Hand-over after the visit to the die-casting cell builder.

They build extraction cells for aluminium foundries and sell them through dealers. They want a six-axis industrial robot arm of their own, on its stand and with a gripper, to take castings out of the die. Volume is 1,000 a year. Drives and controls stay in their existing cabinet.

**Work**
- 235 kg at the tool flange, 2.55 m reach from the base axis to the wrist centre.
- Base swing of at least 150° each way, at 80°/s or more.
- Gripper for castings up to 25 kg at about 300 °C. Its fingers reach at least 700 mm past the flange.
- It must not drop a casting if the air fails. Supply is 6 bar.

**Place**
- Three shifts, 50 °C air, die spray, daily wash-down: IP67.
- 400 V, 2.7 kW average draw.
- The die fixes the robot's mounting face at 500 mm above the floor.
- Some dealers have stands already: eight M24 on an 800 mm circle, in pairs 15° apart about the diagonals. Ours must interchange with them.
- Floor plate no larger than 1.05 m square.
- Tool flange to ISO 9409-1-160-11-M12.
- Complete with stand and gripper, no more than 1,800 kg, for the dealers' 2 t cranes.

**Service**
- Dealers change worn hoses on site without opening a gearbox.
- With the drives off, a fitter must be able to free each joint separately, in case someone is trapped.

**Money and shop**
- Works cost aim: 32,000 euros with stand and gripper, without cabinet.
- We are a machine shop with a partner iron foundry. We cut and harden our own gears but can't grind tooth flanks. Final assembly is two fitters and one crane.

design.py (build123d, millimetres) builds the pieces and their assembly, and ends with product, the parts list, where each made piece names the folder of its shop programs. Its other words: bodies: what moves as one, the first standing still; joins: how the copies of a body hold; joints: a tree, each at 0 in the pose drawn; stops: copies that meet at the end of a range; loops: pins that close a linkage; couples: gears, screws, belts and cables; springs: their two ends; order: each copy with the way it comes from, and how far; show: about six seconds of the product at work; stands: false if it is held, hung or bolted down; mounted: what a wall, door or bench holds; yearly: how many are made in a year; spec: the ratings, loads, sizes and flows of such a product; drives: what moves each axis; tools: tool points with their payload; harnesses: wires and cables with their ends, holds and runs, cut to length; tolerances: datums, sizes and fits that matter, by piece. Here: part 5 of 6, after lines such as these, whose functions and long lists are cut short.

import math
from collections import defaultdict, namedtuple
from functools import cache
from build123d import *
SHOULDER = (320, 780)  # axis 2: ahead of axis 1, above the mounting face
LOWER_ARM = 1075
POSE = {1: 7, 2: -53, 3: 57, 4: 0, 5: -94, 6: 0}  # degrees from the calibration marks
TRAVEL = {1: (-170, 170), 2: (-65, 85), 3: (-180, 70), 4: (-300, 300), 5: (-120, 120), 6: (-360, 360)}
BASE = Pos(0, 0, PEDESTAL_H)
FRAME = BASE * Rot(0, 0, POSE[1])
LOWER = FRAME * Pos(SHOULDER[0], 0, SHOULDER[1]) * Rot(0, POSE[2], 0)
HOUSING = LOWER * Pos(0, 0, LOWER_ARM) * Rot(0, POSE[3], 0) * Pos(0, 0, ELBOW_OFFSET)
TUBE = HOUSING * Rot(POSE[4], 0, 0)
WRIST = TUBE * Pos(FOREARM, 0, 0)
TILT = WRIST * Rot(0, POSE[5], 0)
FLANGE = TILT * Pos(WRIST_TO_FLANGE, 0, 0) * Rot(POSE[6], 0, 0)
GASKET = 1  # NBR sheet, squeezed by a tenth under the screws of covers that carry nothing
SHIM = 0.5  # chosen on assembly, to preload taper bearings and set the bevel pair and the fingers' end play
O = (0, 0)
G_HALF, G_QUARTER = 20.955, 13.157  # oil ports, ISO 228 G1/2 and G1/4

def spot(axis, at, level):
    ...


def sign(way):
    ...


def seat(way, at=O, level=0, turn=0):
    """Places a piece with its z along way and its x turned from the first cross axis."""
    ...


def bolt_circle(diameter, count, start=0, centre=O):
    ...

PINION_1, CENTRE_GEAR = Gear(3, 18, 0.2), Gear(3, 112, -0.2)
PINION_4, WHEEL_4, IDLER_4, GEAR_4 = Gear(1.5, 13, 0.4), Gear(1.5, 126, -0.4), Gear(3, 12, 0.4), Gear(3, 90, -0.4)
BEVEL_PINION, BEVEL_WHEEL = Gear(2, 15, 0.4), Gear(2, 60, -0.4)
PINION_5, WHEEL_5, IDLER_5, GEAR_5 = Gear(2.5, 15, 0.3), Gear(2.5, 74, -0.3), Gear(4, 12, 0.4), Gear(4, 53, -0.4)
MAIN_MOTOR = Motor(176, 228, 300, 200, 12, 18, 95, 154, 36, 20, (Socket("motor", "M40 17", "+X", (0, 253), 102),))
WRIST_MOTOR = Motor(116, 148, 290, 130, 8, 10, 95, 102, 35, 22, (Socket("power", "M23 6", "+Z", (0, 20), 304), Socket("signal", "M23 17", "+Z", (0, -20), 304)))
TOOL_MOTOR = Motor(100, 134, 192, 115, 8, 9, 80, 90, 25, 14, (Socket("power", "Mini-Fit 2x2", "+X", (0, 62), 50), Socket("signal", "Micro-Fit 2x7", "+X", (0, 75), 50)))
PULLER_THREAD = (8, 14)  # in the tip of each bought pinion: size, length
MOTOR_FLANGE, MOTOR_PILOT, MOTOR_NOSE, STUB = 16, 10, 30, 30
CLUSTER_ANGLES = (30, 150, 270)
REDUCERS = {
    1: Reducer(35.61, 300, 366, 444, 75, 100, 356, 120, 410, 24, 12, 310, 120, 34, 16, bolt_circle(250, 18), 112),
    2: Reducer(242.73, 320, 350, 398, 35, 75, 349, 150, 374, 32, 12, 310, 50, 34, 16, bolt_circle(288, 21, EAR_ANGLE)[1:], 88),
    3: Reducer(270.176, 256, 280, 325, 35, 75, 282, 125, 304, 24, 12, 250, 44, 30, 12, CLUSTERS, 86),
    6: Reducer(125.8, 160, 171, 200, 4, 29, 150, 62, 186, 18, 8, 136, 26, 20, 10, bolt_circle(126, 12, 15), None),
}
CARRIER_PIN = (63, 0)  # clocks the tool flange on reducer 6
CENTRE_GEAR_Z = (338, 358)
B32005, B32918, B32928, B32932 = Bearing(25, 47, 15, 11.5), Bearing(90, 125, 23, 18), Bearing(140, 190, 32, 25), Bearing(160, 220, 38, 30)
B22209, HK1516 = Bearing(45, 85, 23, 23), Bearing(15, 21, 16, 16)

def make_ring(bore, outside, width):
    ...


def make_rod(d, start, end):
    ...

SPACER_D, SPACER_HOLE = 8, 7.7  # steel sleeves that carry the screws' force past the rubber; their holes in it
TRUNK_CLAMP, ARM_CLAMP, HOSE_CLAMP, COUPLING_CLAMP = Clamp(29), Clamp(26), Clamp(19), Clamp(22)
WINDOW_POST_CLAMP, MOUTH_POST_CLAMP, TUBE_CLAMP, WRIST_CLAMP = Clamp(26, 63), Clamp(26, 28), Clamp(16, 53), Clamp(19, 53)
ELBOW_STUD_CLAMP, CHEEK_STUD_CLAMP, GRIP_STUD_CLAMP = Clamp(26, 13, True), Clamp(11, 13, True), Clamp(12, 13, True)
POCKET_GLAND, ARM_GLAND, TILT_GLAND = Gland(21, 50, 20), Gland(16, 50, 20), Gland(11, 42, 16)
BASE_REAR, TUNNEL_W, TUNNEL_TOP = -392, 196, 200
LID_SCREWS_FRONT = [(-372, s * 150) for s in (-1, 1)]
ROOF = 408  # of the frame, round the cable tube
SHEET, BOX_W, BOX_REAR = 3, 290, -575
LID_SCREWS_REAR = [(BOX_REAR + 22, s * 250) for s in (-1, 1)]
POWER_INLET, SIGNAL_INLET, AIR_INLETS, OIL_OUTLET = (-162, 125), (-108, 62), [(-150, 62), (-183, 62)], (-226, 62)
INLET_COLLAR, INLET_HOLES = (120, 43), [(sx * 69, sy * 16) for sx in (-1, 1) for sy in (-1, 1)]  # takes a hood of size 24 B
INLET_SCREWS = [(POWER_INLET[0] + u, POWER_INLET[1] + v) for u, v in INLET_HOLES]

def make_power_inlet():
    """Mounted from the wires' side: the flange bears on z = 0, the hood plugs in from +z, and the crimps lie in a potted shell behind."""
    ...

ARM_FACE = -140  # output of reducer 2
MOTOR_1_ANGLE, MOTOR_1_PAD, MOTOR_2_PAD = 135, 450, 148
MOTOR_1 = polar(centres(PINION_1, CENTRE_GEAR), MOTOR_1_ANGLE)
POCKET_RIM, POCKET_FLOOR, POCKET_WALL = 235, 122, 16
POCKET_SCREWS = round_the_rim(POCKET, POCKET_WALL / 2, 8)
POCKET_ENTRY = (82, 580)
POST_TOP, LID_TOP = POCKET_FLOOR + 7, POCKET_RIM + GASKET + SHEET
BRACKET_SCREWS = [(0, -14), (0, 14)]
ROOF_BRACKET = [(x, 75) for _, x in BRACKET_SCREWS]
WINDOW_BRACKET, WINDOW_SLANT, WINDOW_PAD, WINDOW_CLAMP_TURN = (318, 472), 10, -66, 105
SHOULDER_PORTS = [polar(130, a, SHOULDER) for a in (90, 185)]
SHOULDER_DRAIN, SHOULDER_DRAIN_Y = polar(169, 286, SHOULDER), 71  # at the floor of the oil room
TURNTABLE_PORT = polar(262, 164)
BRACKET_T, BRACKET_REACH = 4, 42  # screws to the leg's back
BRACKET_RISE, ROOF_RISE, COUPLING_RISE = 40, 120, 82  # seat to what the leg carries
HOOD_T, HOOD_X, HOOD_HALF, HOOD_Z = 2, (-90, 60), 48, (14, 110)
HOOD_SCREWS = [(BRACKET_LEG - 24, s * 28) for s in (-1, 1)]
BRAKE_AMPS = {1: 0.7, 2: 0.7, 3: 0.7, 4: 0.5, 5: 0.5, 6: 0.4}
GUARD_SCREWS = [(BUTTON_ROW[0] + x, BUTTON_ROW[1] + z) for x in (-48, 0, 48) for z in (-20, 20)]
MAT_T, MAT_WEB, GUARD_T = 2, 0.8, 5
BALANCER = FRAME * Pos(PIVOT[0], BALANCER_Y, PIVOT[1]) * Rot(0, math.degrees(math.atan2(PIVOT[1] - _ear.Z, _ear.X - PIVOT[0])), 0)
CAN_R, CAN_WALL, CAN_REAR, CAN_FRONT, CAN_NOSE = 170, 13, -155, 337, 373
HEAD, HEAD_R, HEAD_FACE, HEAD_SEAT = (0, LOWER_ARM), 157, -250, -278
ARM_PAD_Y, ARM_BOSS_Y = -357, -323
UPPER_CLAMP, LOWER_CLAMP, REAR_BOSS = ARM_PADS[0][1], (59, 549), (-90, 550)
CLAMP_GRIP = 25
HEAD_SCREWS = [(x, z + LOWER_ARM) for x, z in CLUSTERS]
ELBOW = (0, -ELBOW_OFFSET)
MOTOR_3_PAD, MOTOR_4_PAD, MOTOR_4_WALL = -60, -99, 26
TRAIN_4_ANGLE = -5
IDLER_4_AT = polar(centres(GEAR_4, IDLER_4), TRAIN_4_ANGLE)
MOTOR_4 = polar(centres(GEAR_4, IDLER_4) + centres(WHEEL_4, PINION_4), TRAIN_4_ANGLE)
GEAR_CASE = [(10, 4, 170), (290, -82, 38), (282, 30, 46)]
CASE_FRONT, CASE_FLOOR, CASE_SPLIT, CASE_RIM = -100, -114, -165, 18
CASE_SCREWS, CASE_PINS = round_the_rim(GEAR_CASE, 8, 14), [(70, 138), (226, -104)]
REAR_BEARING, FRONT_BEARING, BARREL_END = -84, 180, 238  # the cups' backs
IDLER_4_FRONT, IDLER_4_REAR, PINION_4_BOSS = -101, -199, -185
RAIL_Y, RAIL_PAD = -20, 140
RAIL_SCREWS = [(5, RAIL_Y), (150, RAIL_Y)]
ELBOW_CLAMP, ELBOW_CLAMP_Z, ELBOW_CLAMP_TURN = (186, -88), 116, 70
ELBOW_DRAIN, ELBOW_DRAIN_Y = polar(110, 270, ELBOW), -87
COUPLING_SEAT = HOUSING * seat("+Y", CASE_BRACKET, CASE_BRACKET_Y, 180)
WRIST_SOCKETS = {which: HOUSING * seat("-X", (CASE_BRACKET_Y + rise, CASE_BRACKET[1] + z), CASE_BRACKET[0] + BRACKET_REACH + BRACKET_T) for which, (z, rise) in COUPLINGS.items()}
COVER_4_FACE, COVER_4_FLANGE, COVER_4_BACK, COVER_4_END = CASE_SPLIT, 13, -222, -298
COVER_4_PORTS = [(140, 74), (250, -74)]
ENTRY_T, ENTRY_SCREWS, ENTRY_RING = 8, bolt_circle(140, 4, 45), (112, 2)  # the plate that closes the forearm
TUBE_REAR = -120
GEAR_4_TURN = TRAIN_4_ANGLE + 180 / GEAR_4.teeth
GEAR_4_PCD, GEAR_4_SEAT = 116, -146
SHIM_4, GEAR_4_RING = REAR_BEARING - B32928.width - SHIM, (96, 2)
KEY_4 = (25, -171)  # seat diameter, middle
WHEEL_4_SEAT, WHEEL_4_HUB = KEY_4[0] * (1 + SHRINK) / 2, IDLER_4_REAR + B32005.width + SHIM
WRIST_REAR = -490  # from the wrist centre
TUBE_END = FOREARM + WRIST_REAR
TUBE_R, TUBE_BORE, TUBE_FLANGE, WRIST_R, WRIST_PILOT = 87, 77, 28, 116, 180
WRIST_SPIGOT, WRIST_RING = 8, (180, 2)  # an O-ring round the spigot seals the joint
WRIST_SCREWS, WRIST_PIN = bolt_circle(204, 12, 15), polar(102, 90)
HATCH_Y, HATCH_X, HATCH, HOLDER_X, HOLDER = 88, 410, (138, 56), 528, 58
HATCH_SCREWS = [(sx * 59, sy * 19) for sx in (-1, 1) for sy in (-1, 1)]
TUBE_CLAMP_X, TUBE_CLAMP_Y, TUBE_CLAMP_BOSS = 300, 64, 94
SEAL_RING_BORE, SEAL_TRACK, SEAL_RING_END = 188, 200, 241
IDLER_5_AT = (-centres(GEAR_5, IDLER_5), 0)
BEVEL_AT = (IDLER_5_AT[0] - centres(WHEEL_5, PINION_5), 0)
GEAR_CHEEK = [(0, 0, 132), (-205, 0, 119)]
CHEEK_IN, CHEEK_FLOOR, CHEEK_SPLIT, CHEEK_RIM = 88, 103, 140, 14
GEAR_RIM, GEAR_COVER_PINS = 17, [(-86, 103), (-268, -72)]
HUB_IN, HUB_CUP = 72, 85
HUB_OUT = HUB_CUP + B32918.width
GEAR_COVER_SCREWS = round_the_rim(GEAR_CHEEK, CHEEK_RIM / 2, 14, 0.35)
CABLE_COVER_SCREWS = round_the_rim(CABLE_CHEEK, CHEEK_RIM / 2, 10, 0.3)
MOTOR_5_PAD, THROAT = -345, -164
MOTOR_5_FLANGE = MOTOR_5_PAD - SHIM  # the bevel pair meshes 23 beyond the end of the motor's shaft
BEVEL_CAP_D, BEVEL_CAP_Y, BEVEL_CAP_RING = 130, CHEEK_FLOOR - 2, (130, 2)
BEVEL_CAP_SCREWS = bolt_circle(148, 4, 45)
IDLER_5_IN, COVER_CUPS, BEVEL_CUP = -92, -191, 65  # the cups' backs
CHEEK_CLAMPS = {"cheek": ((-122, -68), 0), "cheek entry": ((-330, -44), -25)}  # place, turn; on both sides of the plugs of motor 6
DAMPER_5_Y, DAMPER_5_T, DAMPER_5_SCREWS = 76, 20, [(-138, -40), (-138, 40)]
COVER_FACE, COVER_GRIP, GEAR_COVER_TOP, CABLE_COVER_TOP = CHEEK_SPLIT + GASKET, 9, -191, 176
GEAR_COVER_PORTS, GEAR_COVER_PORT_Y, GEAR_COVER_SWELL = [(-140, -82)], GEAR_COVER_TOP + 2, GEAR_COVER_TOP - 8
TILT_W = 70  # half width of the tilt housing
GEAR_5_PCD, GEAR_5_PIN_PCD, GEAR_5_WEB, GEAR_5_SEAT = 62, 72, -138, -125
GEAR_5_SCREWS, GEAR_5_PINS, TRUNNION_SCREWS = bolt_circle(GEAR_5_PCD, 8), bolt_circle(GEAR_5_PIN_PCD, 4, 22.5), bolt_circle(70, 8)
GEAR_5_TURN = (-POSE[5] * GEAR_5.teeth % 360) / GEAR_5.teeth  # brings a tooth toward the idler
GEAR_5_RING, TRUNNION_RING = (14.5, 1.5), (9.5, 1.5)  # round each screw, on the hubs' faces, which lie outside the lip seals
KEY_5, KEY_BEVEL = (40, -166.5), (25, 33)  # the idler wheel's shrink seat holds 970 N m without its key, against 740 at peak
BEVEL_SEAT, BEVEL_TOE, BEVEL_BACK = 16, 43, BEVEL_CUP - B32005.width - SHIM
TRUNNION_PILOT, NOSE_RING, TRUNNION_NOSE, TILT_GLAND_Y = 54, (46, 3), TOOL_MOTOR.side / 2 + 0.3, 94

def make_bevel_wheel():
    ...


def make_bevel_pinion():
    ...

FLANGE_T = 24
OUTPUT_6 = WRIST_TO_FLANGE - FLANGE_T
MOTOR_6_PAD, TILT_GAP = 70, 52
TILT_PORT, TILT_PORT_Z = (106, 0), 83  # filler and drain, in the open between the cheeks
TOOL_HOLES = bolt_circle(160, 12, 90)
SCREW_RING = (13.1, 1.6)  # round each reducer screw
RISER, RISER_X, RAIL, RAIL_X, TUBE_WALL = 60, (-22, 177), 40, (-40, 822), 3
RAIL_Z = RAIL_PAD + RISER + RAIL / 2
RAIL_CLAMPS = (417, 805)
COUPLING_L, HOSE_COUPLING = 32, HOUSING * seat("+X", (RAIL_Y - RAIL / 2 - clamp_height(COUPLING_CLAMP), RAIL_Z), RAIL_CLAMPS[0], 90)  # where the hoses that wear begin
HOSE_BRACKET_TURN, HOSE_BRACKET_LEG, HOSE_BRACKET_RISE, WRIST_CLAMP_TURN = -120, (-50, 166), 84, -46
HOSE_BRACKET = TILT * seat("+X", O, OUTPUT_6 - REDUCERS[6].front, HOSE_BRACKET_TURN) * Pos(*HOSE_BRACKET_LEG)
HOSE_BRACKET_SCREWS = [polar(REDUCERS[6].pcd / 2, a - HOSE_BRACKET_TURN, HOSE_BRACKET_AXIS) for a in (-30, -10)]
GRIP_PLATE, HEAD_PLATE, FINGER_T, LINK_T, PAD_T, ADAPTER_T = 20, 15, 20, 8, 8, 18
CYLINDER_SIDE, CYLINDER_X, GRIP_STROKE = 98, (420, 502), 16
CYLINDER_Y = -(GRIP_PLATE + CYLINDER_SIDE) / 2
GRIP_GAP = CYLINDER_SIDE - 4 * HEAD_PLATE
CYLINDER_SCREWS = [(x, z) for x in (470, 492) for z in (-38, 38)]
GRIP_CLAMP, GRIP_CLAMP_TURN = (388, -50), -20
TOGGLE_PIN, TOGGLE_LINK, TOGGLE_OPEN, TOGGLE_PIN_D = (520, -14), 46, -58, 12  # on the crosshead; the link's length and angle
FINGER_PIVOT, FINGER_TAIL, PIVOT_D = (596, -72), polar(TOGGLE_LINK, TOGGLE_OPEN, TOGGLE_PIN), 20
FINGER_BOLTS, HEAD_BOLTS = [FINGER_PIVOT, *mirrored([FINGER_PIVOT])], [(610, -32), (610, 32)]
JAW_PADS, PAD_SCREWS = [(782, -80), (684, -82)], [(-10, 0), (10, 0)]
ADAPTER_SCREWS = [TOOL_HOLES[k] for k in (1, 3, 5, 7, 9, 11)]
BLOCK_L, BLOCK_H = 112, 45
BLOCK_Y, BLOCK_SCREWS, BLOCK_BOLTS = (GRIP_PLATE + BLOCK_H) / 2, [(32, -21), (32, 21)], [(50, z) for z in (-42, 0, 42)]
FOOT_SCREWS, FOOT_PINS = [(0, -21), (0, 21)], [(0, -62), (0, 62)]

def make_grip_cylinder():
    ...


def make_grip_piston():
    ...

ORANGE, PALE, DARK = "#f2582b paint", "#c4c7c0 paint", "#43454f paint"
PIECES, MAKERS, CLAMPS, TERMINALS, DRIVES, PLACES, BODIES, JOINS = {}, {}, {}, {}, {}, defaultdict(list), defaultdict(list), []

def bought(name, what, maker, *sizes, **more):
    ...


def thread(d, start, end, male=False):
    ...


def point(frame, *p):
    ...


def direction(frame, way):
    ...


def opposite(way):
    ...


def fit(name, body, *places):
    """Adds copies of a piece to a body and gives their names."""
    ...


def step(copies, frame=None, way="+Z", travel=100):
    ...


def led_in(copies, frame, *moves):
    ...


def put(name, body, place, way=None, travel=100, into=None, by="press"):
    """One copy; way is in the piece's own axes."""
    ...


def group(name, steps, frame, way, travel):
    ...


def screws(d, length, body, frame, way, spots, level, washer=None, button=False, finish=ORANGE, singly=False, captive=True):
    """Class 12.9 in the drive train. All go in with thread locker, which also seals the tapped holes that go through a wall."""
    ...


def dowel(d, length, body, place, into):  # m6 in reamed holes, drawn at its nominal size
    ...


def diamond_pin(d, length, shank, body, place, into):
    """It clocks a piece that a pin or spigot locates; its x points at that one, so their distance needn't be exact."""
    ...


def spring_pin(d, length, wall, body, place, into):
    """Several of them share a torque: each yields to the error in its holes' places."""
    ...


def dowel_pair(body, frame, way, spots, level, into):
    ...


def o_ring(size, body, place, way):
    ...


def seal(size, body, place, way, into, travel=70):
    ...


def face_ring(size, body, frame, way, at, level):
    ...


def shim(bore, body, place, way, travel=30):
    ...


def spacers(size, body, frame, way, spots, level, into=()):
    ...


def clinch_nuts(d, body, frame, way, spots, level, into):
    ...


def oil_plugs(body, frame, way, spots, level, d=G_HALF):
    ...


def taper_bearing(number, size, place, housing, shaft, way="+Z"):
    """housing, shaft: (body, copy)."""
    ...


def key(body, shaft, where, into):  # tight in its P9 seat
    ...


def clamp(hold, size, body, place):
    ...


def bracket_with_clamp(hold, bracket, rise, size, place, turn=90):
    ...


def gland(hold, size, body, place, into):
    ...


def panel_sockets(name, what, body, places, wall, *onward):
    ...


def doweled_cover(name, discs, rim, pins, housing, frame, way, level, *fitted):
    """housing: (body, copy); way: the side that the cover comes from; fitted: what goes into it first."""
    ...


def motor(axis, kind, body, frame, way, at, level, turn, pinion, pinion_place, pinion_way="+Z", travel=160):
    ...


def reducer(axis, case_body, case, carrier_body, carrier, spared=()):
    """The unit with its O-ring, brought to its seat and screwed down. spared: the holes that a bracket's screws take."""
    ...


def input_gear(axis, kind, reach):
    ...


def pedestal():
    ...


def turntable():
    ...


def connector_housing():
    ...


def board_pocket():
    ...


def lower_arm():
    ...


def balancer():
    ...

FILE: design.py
def upper_arm():
    def along_x(frame, at=O, level=0, turn=0):
        return frame * seat("+X", at, level, turn)
    here, tube, idler = ("arm housing", "Arm housing-1"), ("tube", "Tube shaft-1"), ("idler 4", "Axis 4 idler shaft-1")
    shaft, gear = along_x(HOUSING, IDLER_4_AT, 0, TRAIN_4_ANGLE), along_x(TUBE, O, 0, GEAR_4_TURN)
    needles = bought("Needle bearing", "drawn cup needle roller bearing HK 1516, 15 x 21 x 16", make_ring, HK1516.bore + 0.03, HK1516.outside, HK1516.width, material="bearing steel 100Cr6", finish="ground steel", grams=15)
    steps = [put("Arm housing", "arm housing", HOUSING), *reducer(3, "arm housing", HOUSING * seat("+Y", ELBOW, HEAD_FACE), "lower arm", LOWER * seat("+Y", HEAD, HEAD_FACE)),
             taper_bearing(32932, B32932, along_x(HOUSING, O, FRONT_BEARING), here, tube), seal((SEAL_TRACK, 230, 15), "arm housing", HOUSING * seat("-X", O, BARREL_END), "-Z", here[1]),
             *group("tube shaft", [put("Tube shaft", "tube", TUBE), put("Seal ring", "tube", along_x(TUBE), "-Z", 380, tube[1])], TUBE, "+X", 380),
             taper_bearing(32928, B32928, HOUSING * seat("-X", O, REAR_BEARING), here, tube),
             taper_bearing(32005, B32005, HOUSING * seat("-X", IDLER_4_AT, IDLER_4_FRONT), here, idler),
             shim(B32928.bore, "tube", along_x(TUBE, O, SHIM_4), "-Z"), *group("axis 4 gear", [put("Axis 4 gear", "tube", gear), face_ring(GEAR_4_RING, "tube", gear, "+Z", O, TUBE_REAR)], gear, "-Z", 60),
             *screws(10, 45, "tube", gear, "-Z", bolt_circle(GEAR_4_PCD, 12), GEAR_4_SEAT, finish="blackened steel"),
             put("Cable sleeve", "tube", gear, "-Z", 60, "Axis 4 gear-1", "glue"),
             *group("idler 4", [put("Axis 4 idler shaft", "idler 4", shaft), key("idler 4", shaft, KEY_4, idler[1]), put("Axis 4 idler wheel", "idler 4", shaft, "-Z", 50, idler[1]),
                                shim(B32005.bore, "idler 4", shaft * Pos(0, 0, WHEEL_4_HUB - SHIM), "-Z"),
                                taper_bearing(32005, B32005, along_x(HOUSING, IDLER_4_AT, IDLER_4_REAR), ("arm housing", "Axis 4 cover-1"), idler, "-Z")], shaft, "-Z", 80),
             *motor(4, WRIST_MOTOR, "arm housing", HOUSING, "+X", MOTOR_4, MOTOR_4_PAD, 0, "Axis 4 pinion", HOUSING * seat("-X", MOTOR_4, MOTOR_4_PAD - MOTOR_NOSE, TRAIN_4_ANGLE)),
             *doweled_cover("Axis 4 cover", GEAR_CASE, CASE_RIM, CASE_PINS, here, HOUSING, "-X", CASE_SPLIT,
                            put(needles, "arm housing", along_x(HOUSING, MOTOR_4, PINION_4_BOSS - HK1516.width), "+Z", 50, "Axis 4 cover-1")),
             *screws(6, 25, "arm housing", HOUSING, "-X", CASE_SCREWS, COVER_4_FACE - COVER_4_FLANGE), seal((90, 110, 12), "arm housing", along_x(HOUSING, O, COVER_4_END + 2), "-Z", "Axis 4 cover-1"),
             face_ring(ENTRY_RING, "arm housing", HOUSING, "-X", O, COVER_4_END), put("Cable entry plate", "arm housing", HOUSING * seat("-X", O, COVER_4_END), "+Z", 20),
             *screws(6, 16, "arm housing", HOUSING, "-X", ENTRY_SCREWS, COVER_4_END - ENTRY_T, button=True),
             oil_plugs("arm housing", HOUSING, "-X", COVER_4_PORTS, COVER_4_BACK + 1), oil_plugs("arm housing", HOUSING, "+Y", [ELBOW_DRAIN], ELBOW_DRAIN_Y),
             *motor(3, MAIN_MOTOR, "arm housing", HOUSING, "+Y", ELBOW, MOTOR_3_PAD, 0, input_gear(3, MAIN_MOTOR, MOTOR_3_PAD - MOTOR_NOSE - HEAD_FACE - REDUCERS[3].length), HOUSING * seat("-Y", ELBOW, MOTOR_3_PAD - MOTOR_NOSE))]
    bracket = [put("Coupling bracket", "arm housing", COUPLING_SEAT), clinch_nuts(6, "arm housing", COUPLING_SEAT, "-Z", HOOD_SCREWS, HOOD_Z[1] - BRACKET_T, "Coupling bracket-1")]
    steps += [step(clamp("elbow", ELBOW_STUD_CLAMP, "arm housing", HOUSING * seat("+Z", ELBOW_CLAMP, ELBOW_CLAMP_Z, ELBOW_CLAMP_TURN)), HOUSING, "+Z", 14),
              *group("coupling bracket", bracket, COUPLING_SEAT, "+Z", 40), *screws(6, 12, "arm housing", COUPLING_SEAT, "+Z", BRACKET_SCREWS, BRACKET_T)]
    return [*group("upper arm", steps, LOWER, "+Y", 60),
            led_in(fit("Washer plate", "lower arm", *(LOWER * seat("-Y", HEAD, HEAD_SEAT, a) for a in CLUSTER_ANGLES)), LOWER, (0, -90, 0)),
            *screws(12, 50, "lower arm", LOWER, "-Y", HEAD_SCREWS, HEAD_SEAT - SHEET), oil_plugs("lower arm", LOWER, "-Y", [HEAD], HEAD_SEAT)]


def wrist():
    def along_y(at):
        return WRIST * seat("+Y", at, 0, 180 / PINION_5.teeth * (at == BEVEL_AT))
    here, cover, idler, cross = ("tube", "Wrist housing-1"), ("tube", "Wrist gear cover-1"), ("idler 5", "Axis 5 idler shaft-1"), ("bevel shaft", "Bevel shaft-1")
    face, gear, trunnion = FLANGE * seat("+X"), TILT * seat("+Y", O, 0, -GEAR_5_TURN), TILT * seat("+Y")
    pinion = bought("Bevel pinion", "lapped bevel pinion, module 2, 15 teeth, hardened", make_bevel_pinion, material="steel", finish="steel", grams=220,
                    threads=[thread(PULLER_THREAD[0], (0, 0, BEVEL_TOE), (0, 0, BEVEL_TOE + PULLER_THREAD[1]))])
    module = [put("Tilt housing", "tilt", TILT), *(oil_plugs("tilt", TILT, way, [TILT_PORT], sign(way) * TILT_PORT_Z, G_QUARTER) for way in ("+Z", "-Z")),
              *reducer(6, "tilt", TILT * seat("-X", O, OUTPUT_6, 10), "flange", FLANGE * seat("-X", O, -FLANGE_T), spared=(1, 2)),
              put("Hose bracket", "tilt", HOSE_BRACKET, "+Z", 20), *screws(8, 40, "tilt", HOSE_BRACKET, "+Z", HOSE_BRACKET_SCREWS, SHEET, button=True, finish="zinc steel"),
              step(clamp("wrist", WRIST_CLAMP, "tilt", HOSE_BRACKET * seat("+X", (0, HOSE_BRACKET_RISE), SHEET, WRIST_CLAMP_TURN)), HOSE_BRACKET, "+X", 20),
              *screws(8, 16, "tilt", HOSE_BRACKET, "-X", [(0, HOSE_BRACKET_RISE)], 0),
              o_ring((150, 2), "flange", face * Pos(0, 0, -FLANGE_T - 0.78), "+Z"),
              *group("tool flange", [put("Tool flange", "flange", face), diamond_pin(8, 20, 10, "flange", face * seat("-Z", CARRIER_PIN, 10 - FLANGE_T), "Tool flange-1"),
                                     *(face_ring(SCREW_RING, "flange", face, "-Z", at, -FLANGE_T) for at in REDUCERS[6].out_spots)], face, "+Z", 20),
              *screws(10, 25, "flange", face, "+Z", REDUCERS[6].out_spots, -11),
              *motor(6, TOOL_MOTOR, "tilt", TILT, "-X", O, MOTOR_6_PAD, 0, input_gear(6, TOOL_MOTOR, OUTPUT_6 - REDUCERS[6].length - MOTOR_6_PAD - MOTOR_NOSE), TILT * seat("+X", O, MOTOR_6_PAD + MOTOR_NOSE))]
    steps = [put("Wrist housing", "tube", WRIST)]
    for way, shaft in (("-Y", "Axis 5 gear-1"), ("+Y", "Support trunnion-1")):
        inward, pad = opposite(way), sign(way) * DAMPER_5_Y
        steps += [damper := put("Axis 5 damper", "tube", WRIST * seat(inward, O, pad), "+Z", 30),
                  step(spacers((6.2, SPACER_D, DAMPER_5_T), "tube", WRIST, inward, DAMPER_5_SCREWS, pad, damper["put"] * 2), WRIST, inward, 25),
                  *screws(6, 30, "tube", WRIST, inward, DAMPER_5_SCREWS, pad - sign(way) * DAMPER_5_T, button=True)]
        steps += [seal((90, 110, 12), "tube", WRIST * seat(way, O, sign(way) * (HUB_IN + 0.3)), "+Z", here[1]), taper_bearing(32918, B32918, WRIST * seat(way, O, sign(way) * HUB_CUP), here, ("tilt", shaft))]
    steps += [*group("axis 6 module", module, TILT, "+X", 280), taper_bearing(32005, B32005, WRIST * seat("-Y", IDLER_5_AT, IDLER_5_IN), here, idler),
              *group("axis 5 gear", [put("Axis 5 gear", "tilt", gear), *(spring_pin(8, 20, 1.5, "tilt", gear * Pos(*at, -TILT_W - 10), "Axis 5 gear-1") for at in GEAR_5_PINS),
                                     *(face_ring(GEAR_5_RING, "tilt", gear, "+Z", at, -TILT_W) for at in GEAR_5_SCREWS)], gear, "-Z", 100),
              *screws(12, 70, "tilt", gear, "-Z", GEAR_5_SCREWS, GEAR_5_SEAT, finish="blackened steel"),
              shim(B32918.bore, "tilt", trunnion * Pos(0, 0, HUB_OUT), "+Z"),
              *group("trunnion", [put("Support trunnion", "tilt", trunnion), face_ring(NOSE_RING, "tilt", trunnion, "-Z", O, TOOL_MOTOR.side / 2),
                                  *(face_ring(TRUNNION_RING, "tilt", trunnion, "-Z", at, TILT_W) for at in TRUNNION_SCREWS)], trunnion, "+Z", 90),
              *screws(8, 50, "tilt", trunnion, "+Z", TRUNNION_SCREWS, HUB_OUT - 2), gland("tilt", TILT_GLAND, "tilt", trunnion * Pos(0, 0, TILT_GLAND_Y), "Support trunnion-1"),
              *group("idler 5", [put("Axis 5 idler shaft", "idler 5", along_y(IDLER_5_AT)), key("idler 5", along_y(IDLER_5_AT), KEY_5, idler[1]), put("Axis 5 idler wheel", "idler 5", along_y(IDLER_5_AT), "-Z", 40, idler[1]),
                                 shim(B32005.bore, "idler 5", along_y(IDLER_5_AT) * Pos(0, 0, COVER_CUPS + B32005.width), "-Z"),
                                 taper_bearing(32005, B32005, along_y(IDLER_5_AT) * Pos(0, 0, COVER_CUPS), cover, idler, "-Z")], WRIST, "-Y", 60),
              *group("bevel shaft", [put("Bevel shaft", "bevel shaft", along_y(BEVEL_AT)), key("bevel shaft", along_y(BEVEL_AT), KEY_BEVEL, cross[1]),
                                     shim(B32005.bore, "bevel shaft", along_y(BEVEL_AT) * Pos(0, 0, COVER_CUPS + B32005.width), "-Z"),
                                     taper_bearing(32005, B32005, along_y(BEVEL_AT) * Pos(0, 0, COVER_CUPS), cover, cross, "-Z")], WRIST, "-Y", 250),
              put(bought("Bevel wheel", "lapped bevel gear, module 2, 60 teeth, hardened", make_bevel_wheel, material="steel", finish="steel", grams=1300), "bevel shaft", along_y(BEVEL_AT), "+Z", 140, cross[1]),
              shim(B32005.bore, "bevel shaft", along_y(BEVEL_AT) * Pos(0, 0, BEVEL_BACK), "+Z"),
              taper_bearing(32005, B32005, WRIST * seat("-Y", BEVEL_AT, BEVEL_CUP), ("tube", "Bevel bearing cap-1"), cross, "-Z"),
              face_ring(BEVEL_CAP_RING, "tube", WRIST, "+Y", BEVEL_AT, BEVEL_CAP_Y), put("Bevel bearing cap", "tube", cap := WRIST * seat("+Y", BEVEL_AT), "+Z", 100),
              *screws(8, 20, "tube", cap, "+Z", BEVEL_CAP_SCREWS, BEVEL_CAP_Y + 10),
              *(step(clamp(hold, CHEEK_STUD_CLAMP, "tube", WRIST * seat("+Y", at, BEVEL_CAP_Y, turn)), WRIST, "+Y", 60) for hold, (at, turn) in CHEEK_CLAMPS.items()),
              put("Motor shim", "tube", WRIST * seat("-X", O, MOTOR_5_PAD), "+Z", 160),
              *motor(5, WRIST_MOTOR, "tube", WRIST, "-X", O, MOTOR_5_FLANGE, 0, pinion, WRIST * seat("-X", O, BEVEL_AT[0], 180), "-Z", 220),
              *doweled_cover("Wrist gear cover", GEAR_CHEEK, GEAR_RIM, GEAR_COVER_PINS, here, WRIST, "-Y", -CHEEK_SPLIT),
              *screws(6, 20, "tube", WRIST, "-Y", GEAR_COVER_SCREWS, -CHEEK_SPLIT - COVER_GRIP), oil_plugs("tube", WRIST, "-Y", GEAR_COVER_PORTS, GEAR_COVER_PORT_Y)]
    steps.append(face_ring(WRIST_RING, "tube", WRIST, "-X", O, WRIST_REAR))
    return [dowel(12, 30, "tube", TUBE * seat("+X", WRIST_PIN, TUBE_END - 16), "Tube shaft-1"),
            # closed on the wrist harness at the bench, drawn in ahead of the wrist, and screwed from outside on a bonded washer
            led_in(clamp("tube", TUBE_CLAMP, "tube", TUBE * seat("-Y", (TUBE_CLAMP_X, 0), TUBE_CLAMP_Y)), TUBE, (0, -12, 0), (400, 0, 0)),
            put(bought("Bonded washer", "bonded sealing washer M8", make_ring, 8.3, 16, 1, material="steel", finish=ORANGE, grams=1), "tube", TUBE * seat("+Y", (TUBE_CLAMP_X, 0), TUBE_CLAMP_BOSS), "+Z", 20),
            *screws(8, 50, "tube", TUBE, "+Y", [(TUBE_CLAMP_X, 0)], TUBE_CLAMP_BOSS + 1), *group("wrist", steps, WRIST, "+X", 260),
            gland("arm entry", ARM_GLAND, "arm housing", HOUSING * seat("-X", O, COVER_4_END - ENTRY_T), "Cable entry plate-1"),
            *(led_in(each["put"], TUBE, (-52, 0, 0), (0, 0.4 * y, 0.4 * z), (0, math.copysign(700, y), 0))
              for each, (y, z) in zip(screws(12, 50, "tube", TUBE, "-X", WRIST_SCREWS, TUBE_END - TUBE_FLANGE, singly=True), WRIST_SCREWS))]


def hose_rail():
    side = RAIL_Y - RAIL / 2
    rail = [put("Hose rail", "arm housing", HOUSING * Pos(0, RAIL_Y, RAIL_Z)),
            *(step(clamp(f"rail {k + 1}", size, "arm housing", HOUSING * seat("-Y", (RAIL_CLAMPS[k], RAIL_Z), side)), HOUSING, "-Y", 20) for k, size in enumerate((COUPLING_CLAMP, HOSE_CLAMP))),
            put(bought("Hose coupling", "twin push-in coupling for two 6 mm hoses", make_rod, COUPLING_CLAMP.bore, -COUPLING_L / 2, COUPLING_L / 2, material="POM", finish="black plastic", grams=20),
                "arm housing", HOSE_COUPLING, "+Z", 40, CLAMPS["rail 1"]["by"], "clamp"),
            *screws(8, 12, "arm housing", HOUSING, "+Y", [(x, RAIL_Z) for x in RAIL_CLAMPS], side + TUBE_WALL, finish="stainless steel")]
    riser = [put("Rail riser", "arm housing", HOUSING * Pos(0, RAIL_Y, RAIL_PAD + RISER / 2)),
             *(step(spacers((11, 20, RISER - 2 * TUBE_WALL - 0.2), "arm housing", HOUSING, "+Z", [at], RAIL_PAD + TUBE_WALL), HOUSING, way, 50) for at, way in zip(RAIL_SCREWS, ("-X", "+X")))]
    return [*group("riser", riser, HOUSING, "+Z", 40), *group("hose rail", rail, HOUSING, "+Z", 40),
            *screws(10, 80, "arm housing", HOUSING, "+Z", RAIL_SCREWS, RAIL_PAD + RISER + TUBE_WALL)]


def gripper():
    def facing(at, level):
        return FLANGE * seat("-Y", at, level)

    def bush(bore, outside, length):
        return bought(f"Bush {bore}x{length}", f"graphite-filled bronze bush {bore} x {outside} x {length}", make_ring, bore + 0.04, outside, length, material="bronze", finish="bronze",
                      grams=round((outside ** 2 - bore ** 2) * length * 0.0066))
    what = "compact air cylinder, bore 80, stroke 16, 150 C seals, with crosshead, double pilot check valve and two 6 mm compression elbows"
    near, far, face = -GRIP_PLATE / 2, GRIP_PLATE / 2, FLANGE * seat("+X")
    floor, lid = CYLINDER_Y + GRIP_GAP / 2, CYLINDER_Y - GRIP_GAP / 2
    cylinder = fit(bought("Grip cylinder", what, make_grip_cylinder, material="aluminium", finish="#d8d5c4 paint", grams=1700, threads=[thread(8, (x, near, z), (x, near - 13, z)) for x, z in CYLINDER_SCREWS]), "flange", FLANGE)
    cylinder += fit(bought("Grip piston", what, make_grip_piston, material="steel", finish="steel", grams=800), "grip piston", FLANGE)
    thick = (GRIP_GAP - FINGER_T) / 2 - SHIM - 0.1
    washer = bought("Thrust washer", f"bronze thrust washer 20 x 32 x {thick:g}", make_ring, 20.2, 32, thick, material="bronze", finish="bronze", grams=36)
    steps = [put("Gripper plate", "flange", facing(O, far)), step(cylinder, FLANGE, "-Y", 20), *screws(8, 30, "flange", FLANGE, "+Y", CYLINDER_SCREWS, far),
             step(clamp("gripper", GRIP_STUD_CLAMP, "flange", FLANGE * seat("+Y", GRIP_CLAMP, far, GRIP_CLAMP_TURN)), FLANGE, "+Y", 20),
             put("Gripper block", "flange", face * Pos(BLOCK_Y, 0, ADAPTER_T + BLOCK_H / 2), "+X", 20),
             *screws(12, 65, "flange", FLANGE, "+Y", BLOCK_BOLTS, far + BLOCK_H, (13, 24, 2.5), finish="blackened steel"),
             *dowel_pair("flange", face, "-Z", FOOT_PINS, ADAPTER_T, "Gripper plate-1"), put("Gripper adapter", "flange", face, "-Z", 30),
             *screws(10, 35, "flange", face, "-Z", FOOT_SCREWS, 7), *screws(12, 35, "flange", face, "-Z", BLOCK_SCREWS, 7),
             *(put("Head plate", "flange", facing(O, near - k * HEAD_PLATE), "+X", 130) for k in (0, 1)),
             step(fit("Finger bush", "flange", *(facing(at, floor) for at in FINGER_BOLTS)), FLANGE, "-Y", 30), *(shim(PIVOT_D, "flange", facing(at, floor), "+Z", 45) for at in FINGER_BOLTS),
             step(fit(washer, "flange", *(facing(at, floor - SHIM) for at in FINGER_BOLTS)), FLANGE, "-Y", 45)]
    for k, way in enumerate(("-Y", "+Y"), 1):
        finger, links, middle = f"finger {k}", f"links {k}", FLANGE * seat(way, O, CYLINDER_Y)
        unit = [put("Gripper finger", finger, middle * Pos(0, 0, -FINGER_T / 2)), put(bush(PIVOT_D, PIVOT_D + 4, FINGER_T), finger, middle * Pos(*FINGER_PIVOT, -FINGER_T / 2), "+Z", 30, f"Gripper finger-{k}")]
        for pad in (middle * seat(side, at, sign(side) * FINGER_T / 2) for at in JAW_PADS for side in ("+Z", "-Z")):
            unit += [put("Jaw pad", finger, pad, "+Z", 20), *screws(6, 16, finger, pad, "+Z", PAD_SCREWS, PAD_T, button=True, finish="blackened steel")]
        sides = []
        for s in (sign(way), -sign(way)):  # the link under the finger, then the one over it
            link = middle * seat("+Z", TOGGLE_PIN, s * (FINGER_T + GRIP_GAP) / 4 - LINK_T / 2, TOGGLE_OPEN)
            bare = put("Toggle link", links, link)
            bushes = [put(bush(TOGGLE_PIN_D, TOGGLE_PIN_D + 2, LINK_T), links, link * Pos(x, 0, 0), "+Z", 20, bare["put"][0]) for x in (0, TOGGLE_LINK)]
            sides.append(group(bare["put"][0].lower(), [bare, *bushes], FLANGE, way[0] + "Z" if s == sign(way) else "-Y", 100))
        steps += [*sides[0], *group(finger, unit, FLANGE, "-Y", 45), *sides[1],
                  *(dowel(TOGGLE_PIN_D, 36, body, facing((x, -sign(way) * z), CYLINDER_Y + 18), into) for body, (x, z), into in ((finger, FINGER_TAIL, f"Gripper finger-{k}"), ("grip piston", TOGGLE_PIN, cylinder[1])))]
    steps += [step(fit(washer, "flange", *(facing(at, lid + SHIM + thick) for at in FINGER_BOLTS)), FLANGE, "-Y", 30), *(shim(PIVOT_D, "flange", facing(at, lid + SHIM), "+Z") for at in FINGER_BOLTS),
              step(spacers((8.4, 14, GRIP_GAP), "flange", FLANGE, "-Y", HEAD_BOLTS, floor), FLANGE, "-Y", 30),
              put("Head plate", "flange", facing(O, lid), "+Z", 30),
              *(each for d, spots in ((12, FINGER_BOLTS), (8, HEAD_BOLTS)) for each in screws(d, 100, "flange", FLANGE, "-Y", spots, lid - HEAD_PLATE, finish="blackened steel"))]
    return [diamond_pin(12, 24, 12, "flange", FLANGE * seat("+X", TOOL_HOLES[0], -12, 90), "Tool flange-1"), *group("gripper", steps, FLANGE, "+X", 40),
            *screws(12, 30, "flange", FLANGE, "+X", ADAPTER_SCREWS, ADAPTER_T, finish="blackened steel", singly=True)]


COUPLING_SOCKETS = {"power": ("Wrist power socket", "power socket, 630 V, 28 A, 5 pins and leading earth"), "signal": ("Wrist socket", "signal socket, 125 V, 17 pins")}


def loom():
    """The main harness comes made up, with these on it. It is threaded from the base upward, plugs first, and its sockets go into their panels from the wires' side."""
    inside = BOX_REAR + SHEET
    inlet = bought("Power inlet", "rear-mounted heavy-duty modular connector size 24 B with potted back shell, IP67, 500 V, 12 pins of 40 A and 20 of 16 A", make_power_inlet,
                   material="aluminium", finish="grey paint", grams=520, threads=[thread(4, (*at, 0), (*at, -7)) for at in INLET_HOLES])
    steps = [*panel_sockets("Signal inlet", "signal socket, 12 pins", "base", [BASE * seat("-X", SIGNAL_INLET, inside)], SHEET, direction(BASE, (40, 0, 0)), direction(BASE, (0, 0, 180))),
             led_in(fit(inlet, "base", BASE * seat("-X", POWER_INLET, inside)), BASE, (70, 0, 0), (0, 0, 120)), *screws(4, 10, "base", BASE, "-X", INLET_SCREWS, BOX_REAR, finish="zinc steel"),
             gland("pocket entry", POCKET_GLAND, "frame", FRAME * seat("+Y", POCKET_ENTRY, POCKET_FLOOR), "Frame-1")]
    # These two clamps are closed on the harness at the bench and drawn in with it; only their screws from outside are turned on the robot.
    for hold, at, face, turn in (("head", UPPER_CLAMP, ARM_PAD_Y, 120), ("arm", LOWER_CLAMP, ARM_BOSS_Y, 90)):
        steps.append(led_in(clamp(hold, ARM_CLAMP, "lower arm", LOWER * seat("+Y", at, face + CLAMP_GRIP, turn)), LOWER, (0, 45, 0), (55 - at[0], 0, 520 - at[1]), (0, 180, 0)))
    steps += screws(8, 35, "lower arm", LOWER, "-Y", [UPPER_CLAMP], ARM_PAD_Y, finish="zinc steel") + screws(8, 25, "lower arm", LOWER, "-Y", [LOWER_CLAMP], ARM_BOSS_Y + 10, finish="blackened steel")
    for use, (name, what) in COUPLING_SOCKETS.items():
        steps += panel_sockets(name, what, "arm housing", [WRIST_SOCKETS[use, axis] for axis in (5, 6)], BRACKET_T)
    return steps


def covers():
    steps = [put("Cable cover gasket", "tube", WRIST * seat("-Y", O, COVER_FACE), "-Z", 40), put("Wrist cable cover", "tube", WRIST, "+Y", 40),
             *screws(6, 20, "tube", WRIST, "+Y", CABLE_COVER_SCREWS, COVER_FACE + COVER_GRIP), put("Coupling hood", "arm housing", COUPLING_SEAT, "+Z", 110),
             *screws(6, 12, "arm housing", COUPLING_SEAT, "+Z", HOOD_SCREWS, HOOD_Z[1] + HOOD_T, button=True, finish="stainless steel")]
    for way in ("-Y", "+Y"):
        hatch, holder = (TUBE * seat(way, (x, 0), sign(way) * HATCH_Y) for x in (HATCH_X, HOLDER_X))
        steps += [put("Tube cover gasket", "tube", hatch, "+Z", 20), put("Tube cover", "tube", hatch * Pos(0, 0, GASKET), "+Z", 20),
                  *screws(6, 16, "tube", hatch, "+Z", HATCH_SCREWS, GASKET + SHEET, button=True, finish="blackened steel"),
                  put("Holder plate", "tube", holder, "+Z", 20), *screws(6, 12, "tube", holder, "+Z", [O], SHEET, button=True, finish="stainless steel")]
    mat = [put("Button mat", "frame", FRAME * seat("-Y", O, LID_TOP + MAT_T)),
           step(spacers((6.2, SPACER_D, MAT_T), "frame", FRAME, "+Y", GUARD_SCREWS, LID_TOP, ["Button mat-1"] * len(GUARD_SCREWS)), FRAME, "+Y", 10)]
    return steps + [put("Board cover gasket", "frame", FRAME * seat("-Y", O, POCKET_RIM + GASKET), "-Z", 20),
                    *group("board cover", [put("Board cover", "frame", FRAME * seat("-Y", O, LID_TOP)), clinch_nuts(6, "frame", FRAME, "-Y", GUARD_SCREWS, LID_TOP - SHEET, "Board cover-1")], FRAME, "+Y", 20),
                    *screws(6, 16, "frame", FRAME, "+Y", POCKET_SCREWS, LID_TOP), *group("button mat", mat, FRAME, "+Y", 20),
                    put("Button guard", "frame", FRAME * seat("-Y", O, LID_TOP + MAT_T + GUARD_T), "-Z", 20),
                    *screws(6, 16, "frame", FRAME, "+Y", GUARD_SCREWS, LID_TOP + MAT_T + GUARD_T), put("Base cover", "base", BASE * Pos(0, 0, TUNNEL_TOP), "+Z", 30),
                    *screws(6, 12, "base", BASE, "+Z", LID_SCREWS_FRONT + LID_SCREWS_REAR, TUNNEL_TOP + SHEET, button=True, finish="stainless steel")]


ORDER = [
    *pedestal(), *turntable(), *connector_housing(), *board_pocket(),
    *bracket_with_clamp("roof", "Roof bracket", ROOF_RISE, TRUNK_CLAMP, FRAME * seat("+Z", (0, ROOF_BRACKET[0][1]), ROOF, 90)),
    *bracket_with_clamp("window", "Clamp bracket", BRACKET_RISE, WINDOW_POST_CLAMP, FRAME * seat("-Y", WINDOW_BRACKET, WINDOW_PAD, WINDOW_SLANT), WINDOW_CLAMP_TURN),
    oil_plugs("frame", FRAME, "+Z", [TURNTABLE_PORT], MOTOR_1_PAD - 8), oil_plugs("frame", FRAME, "+Y", SHOULDER_PORTS, 84), oil_plugs("frame", FRAME, "+Y", [SHOULDER_DRAIN], SHOULDER_DRAIN_Y),
    *motor(1, MAIN_MOTOR, "frame", FRAME, "+Z", MOTOR_1, MOTOR_1_PAD, MOTOR_1_ANGLE + 180, "Axis 1 pinion", FRAME * seat("-Z", MOTOR_1, MOTOR_1_PAD - MOTOR_NOSE, MOTOR_1_ANGLE + 180 / PINION_1.teeth)),
    *lower_arm(),
    *motor(2, MAIN_MOTOR, "frame", FRAME, "+Y", SHOULDER, MOTOR_2_PAD, 180, input_gear(2, MAIN_MOTOR, MOTOR_2_PAD - MOTOR_NOSE - ARM_FACE - REDUCERS[2].length), FRAME * seat("-Y", SHOULDER, MOTOR_2_PAD - MOTOR_NOSE)),
    *balancer(), *upper_arm(), *wrist(), *hose_rail(), *gripper(), *loom(), *covers(),
]


# ---------------------------------------------------------------- motion
def hinge(name, on, moves, frame, way, at=(0, 0, 0), **more):
    return {"name": name, "type": "hinge", "on": on, "moves": moves, "at": point(frame, *at), "axis": direction(frame, way), **more}


def main_axis(axis, on, moves, frame, way, at=(0, 0, 0)):
    return hinge(f"axis {axis}", on, moves, frame, way, at, range=[end - POSE[axis] for end in TRAVEL[axis]])


def mesh(follows, drive, ratio, *between, **more):
    return {"follows": follows, "drive": drive, "ratio": ratio, "between": list(between), **more}

JOINTS = [
    main_axis(1, "base", "frame", BASE, "+Z"), main_axis(2, "frame", "lower arm", LOWER, "+Y"), main_axis(3, "lower arm", "arm housing", LOWER, "+Y", (0, 0, LOWER_ARM)),
    main_axis(4, "arm housing", "tube", HOUSING, "+X"), main_axis(5, "tube", "tilt", WRIST, "+Y"), main_axis(6, "tilt", "flange", FLANGE, "+X"),
    *(hinge(f"motor {axis}", drive["on"], f"rotor {axis}", drive["place"], "+Z") for axis, drive in sorted(DRIVES.items())),
    hinge("centre gear", "frame", "centre gear", FRAME, "+Z", (0, 0, CENTRE_GEAR_Z[0])), hinge("idler 4", "arm housing", "idler 4", HOUSING, "+X", (CASE_SPLIT, *IDLER_4_AT)),
    hinge("idler 5", "tube", "idler 5", WRIST, "+Y", (IDLER_5_AT[0], -CHEEK_SPLIT, 0)), hinge("bevel shaft", "tube", "bevel shaft", WRIST, "+Y", (BEVEL_AT[0], 0, 0)),
    hinge("balancer", "frame", "balancer", BALANCER, "+Y"), hinge("balancer rod", "balancer", "rod", BALANCER, "+X", (CAN_NOSE, 0, 0), type="slide", range=[-124, 121]),
    hinge("grip", "flange", "grip piston", FLANGE, "+X", (CYLINDER_X[1], CYLINDER_Y, 0), type="slide", range=[0, GRIP_STROKE]),
    *(hinge(f"{name} {k}", on, f"{name} {k}", FLANGE, "+Y", (x, CYLINDER_Y, s * z)) for k, s in ((1, 1), (2, -1)) for name, on, (x, z) in (("finger", "flange", FINGER_PIVOT), ("links", "grip piston", TOGGLE_PIN))),
]
COUPLES = [
    mesh("centre gear", "axis 1", -REDUCERS[1].ratio, "Reducer 1 centre gear-1", "Reducer 1 carrier-1", unit=True),
    mesh("motor 1", "centre gear", -CENTRE_GEAR.teeth / PINION_1.teeth, "Axis 1 pinion-1", "Reducer 1 centre gear-1"),
    *(mesh(f"motor {axis}", f"axis {axis}", way * REDUCERS[axis].ratio, f"Reducer {axis} input gear-1", f"Reducer {axis} crankshaft-1", unit=True) for axis, way in ((2, 1), (3, -1), (6, -1))),
    mesh("idler 4", "axis 4", -GEAR_4.teeth / IDLER_4.teeth, "Axis 4 idler shaft-1", "Axis 4 gear-1"),
    mesh("motor 4", "idler 4", -WHEEL_4.teeth / PINION_4.teeth, "Axis 4 pinion-1", "Axis 4 idler wheel-1"),
    mesh("idler 5", "axis 5", -GEAR_5.teeth / IDLER_5.teeth, "Axis 5 idler shaft-1", "Axis 5 gear-1"),
    mesh("bevel shaft", "idler 5", -WHEEL_5.teeth / PINION_5.teeth, "Bevel shaft-1", "Axis 5 idler wheel-1"),
    mesh("motor 5", "bevel shaft", -BEVEL_WHEEL.teeth / BEVEL_PINION.teeth, "Bevel pinion-1", "Bevel wheel-1"),
]
# Rated, peak, degrees a second: motor torque x ratio x efficiency (0.85 for cycloidal units, 0.98 a spur or bevel stage), but no more than the reducer bears.
# Rated and starting torques of the reducers: 320C 3136 and 7840, 700N 7000 and 17500, 500N 4900 and 12250, 80N 784 and 1960 N m.
# Arm and payload ask 9800 N m of axis 2 at 40 degrees and 12400 at 85; the balancer gives 3750 and 7070, which leaves 6050 at most.
RATINGS = {1: (3130, 7840, 100), 2: (6180, 15500, 90), 3: (4900, 12000, 90), 4: (1320, 3000, 170), 5: (1550, 3200, 120), 6: (745, 1500, 190)}


# ---------------------------------------------------------------- wiring
# The cabinet, with the drives and the fuses of every rail, is left out; its floor cables plug into the base.
# Power inlet: U, V, W and earth of six 400 V drives, sized for the motors' stall current (2.5 times that for seconds); RELEASE and SERVICE, 24 V, 4 A;
#   the loop of the six winding thermistors; protective earth to the connection plate.
# Brake release board: RELEASE, from the brake contactor, lifts all six spring brakes; a button lifts one while the cabinet's spring-return key switch feeds SERVICE.
# Signal inlet: 24 V, 0.5 A and the RS-422 line to the measurement board, which makes 12 V and 3.3 V and reads the six resolvers; the 7.2 V battery backs it.
# Stop: the cabinet's stop chain opens the drives' contactors and drops RELEASE and SERVICE, so that the springs brake every axis.
# Air inlets: two hoses, 6 bar, from the cell's valve to the grip cylinder, whose check valve keeps the grip if a hose fails.
# The main harness is made of thin-walled torsion cables. The 6 mm2 leads, and all that pass through axes 4 and 5, are loose fine-stranded cores, which bear more twist.
# Signals go in twisted pairs, each with a screen that is earthed at the board.
MOTOR_LEADS = {1: (MAIN_MOTOR, 6, 20), 2: (MAIN_MOTOR, 6, 20), 3: (MAIN_MOTOR, 6, 20), 4: (WRIST_MOTOR, 1.5, 9.5), 5: (WRIST_MOTOR, 1.5, 9.5), 6: (TOOL_MOTOR, 1, 5)}  # mm2, amps
# Motors 1 to 3 take one M40 hybrid plug, 630 V, with a screened chamber for the signals. On axes 4 to 6 the phases have plugs of their own, for 600 V or more.
BRAKE_SUPPLY = (("SERVICE", "red", 3.5), ("RELEASE", "orange", 3.5), ("GND", "blue", 1.8), ("GND", "black", 1.8), ("PTC0", "white 0.25 mm2", 0.01), ("PTC6", "violet 0.25 mm2", 0.01))
FOUR_CORE_D, THREE_PAIR_D, SUPPLY_D = {0.25: 3.7, 0.5: 4.5, 1: 5.8, 1.5: 6.6}, 5, 5.6  # across the jacket; the first by mm2
RESOLVER_PLUGS = {"J2": (1, 2), "J3": (3, 4), "J4": (5, 6)}


def windings(axis):
    return "EXCA" if axis < 4 else "EXCB", f"SIN{axis}", f"COS{axis}"


def end(on, by, frame, at, out, **more):
    return {"on": on, "by": by, "at": point(frame, *at), "out": direction(frame, out), **more}


def breakout(frame, at, along):
    return {"at": point(frame, *at), "along": direction(frame, along)}


def led(frame, *points):
    return [point(frame, *p) for p in points]


def sleeved(*via):
    return {"via": list(via), "cover": "sleeve"}


def in_conduit(*via):
    return {"via": list(via), "cover": "conduit 14"}


def held(*names):
    return {name: CLAMPS[name] for name in names}


def screened_pair(nets, amps, a, pin_a, b, pin_b):
    cores = [(nets[0], "white", amps), (nets[1], "blue", amps), ("GND", "grey", 0)]  # the third is the screen's drain wire
    return {"kind": "2x0.14 screened twisted pair robot cable, ETFE", "d": 3, "from": a, "to": b,
            "cores": [[net, str(pin_a + k), str(pin_b + k), colour, load] for k, (net, colour, load) in enumerate(cores)]}


def motor_ends(axis, **more):
    drive = DRIVES[axis]
    return {f"{use} {axis}": end(drive["housing"], plug, drive["place"], spot(way, at, mouth), way, row=direction(drive["place"], "+Y"), **more) for use, plug, way, at, mouth in MOTOR_LEADS[axis][0].sockets}


def motor_pins(axis, prefix=""):
    """Where a motor's four power cores, brake, thermistor and three windings lie, as (end, pin)."""
    signals = (1, 2, 3, 4, 5, 8, 11)
    if MOTOR_LEADS[axis][0] is MAIN_MOTOR:
        return [(f"motor {axis}", pin) for pin in (1, 2, 3, 4, *(4 + k for k in signals))]
    return [(f"{prefix}{use} {axis}", pin) for use, pins in (("power", (1, 2, 4, 3)), ("signal", signals)) for pin in pins]


def motor_cores(axis, sources):
    """The four power cores and the four of brake and thermistor, each set as mm2, rating and [net, from, to, colour, amps]. sources: where they start, listed as by motor_pins."""
    (kind, mm2, amps), brake = MOTOR_LEADS[axis], BRAKE_AMPS[axis]
    loads = [*((f"{phase}{axis}", colour, amps) for phase, colour in zip("UVW", ("brown", "black", "grey"))), ("PE", "green-yellow", 0),
             (f"BRAKE{axis}", "orange", brake), ("GND", "blue", brake), (f"PTC{axis - 1}", "white", 0.01), (f"PTC{axis}", "violet", 0.01)]
    cores = [[net, source, pin, colour, load] for (net, colour, load), source, pin in zip(loads, sources, motor_pins(axis))]
    return (mm2, " 600 V", cores[:4]), (0.5 if kind is MAIN_MOTOR else 0.25, "", cores[4:])


def loose_cores(mm2, rating, cores):
    return [[net, "{}.{}".format(*a), "{}.{}".format(*b), f"{mm2} mm2 flex{rating} {colour}", load] for net, a, b, colour, load in cores]


def jacketed(mm2, rating, cores, d):
    _, (first, _), (last, _), *_ = cores[0]
    return {"kind": f"{len(cores)}x{mm2} torsion robot cable{rating}, ETFE", "d": d, "from": first, "to": last, "cores": [[net, str(a[1]), str(b[1]), colour, load] for net, a, b, colour, load in cores]}


def resolver_pairs(axis, sources):
    return [screened_pair((name + "P", name + "N"), 0.02, *source, *pin) for name, source, pin in zip(windings(axis), sources[8:], motor_pins(axis)[8:])]


def in_one_jacket(pairs):
    return {**pairs[0], "kind": "6x0.14 screened twisted pair robot cable, ETFE", "d": THREE_PAIR_D, "cores": [core for pair in pairs for core in pair["cores"]]}


def motor_leads(axis, sources):
    """The loose wires and pairs of one motor."""
    return [wire for four in motor_cores(axis, sources) for wire in loose_cores(*four)], resolver_pairs(axis, sources)


def hose_port(k, way):
    return end("Hose coupling-1", "fitting", HOSE_COUPLING, (10 * k - 15, 0, sign(way) * COUPLING_L / 2), way)


def couplings():
    """Where the wrist harness plugs into the main harness: name, plug, place and socket."""
    return [(f"{use} {axis}", plug, WRIST_SOCKETS[use, axis], f"{COUPLING_SOCKETS[use][0]}-{axis - 4}") for axis in (5, 6) for use, plug, *_ in WRIST_MOTOR.sockets]
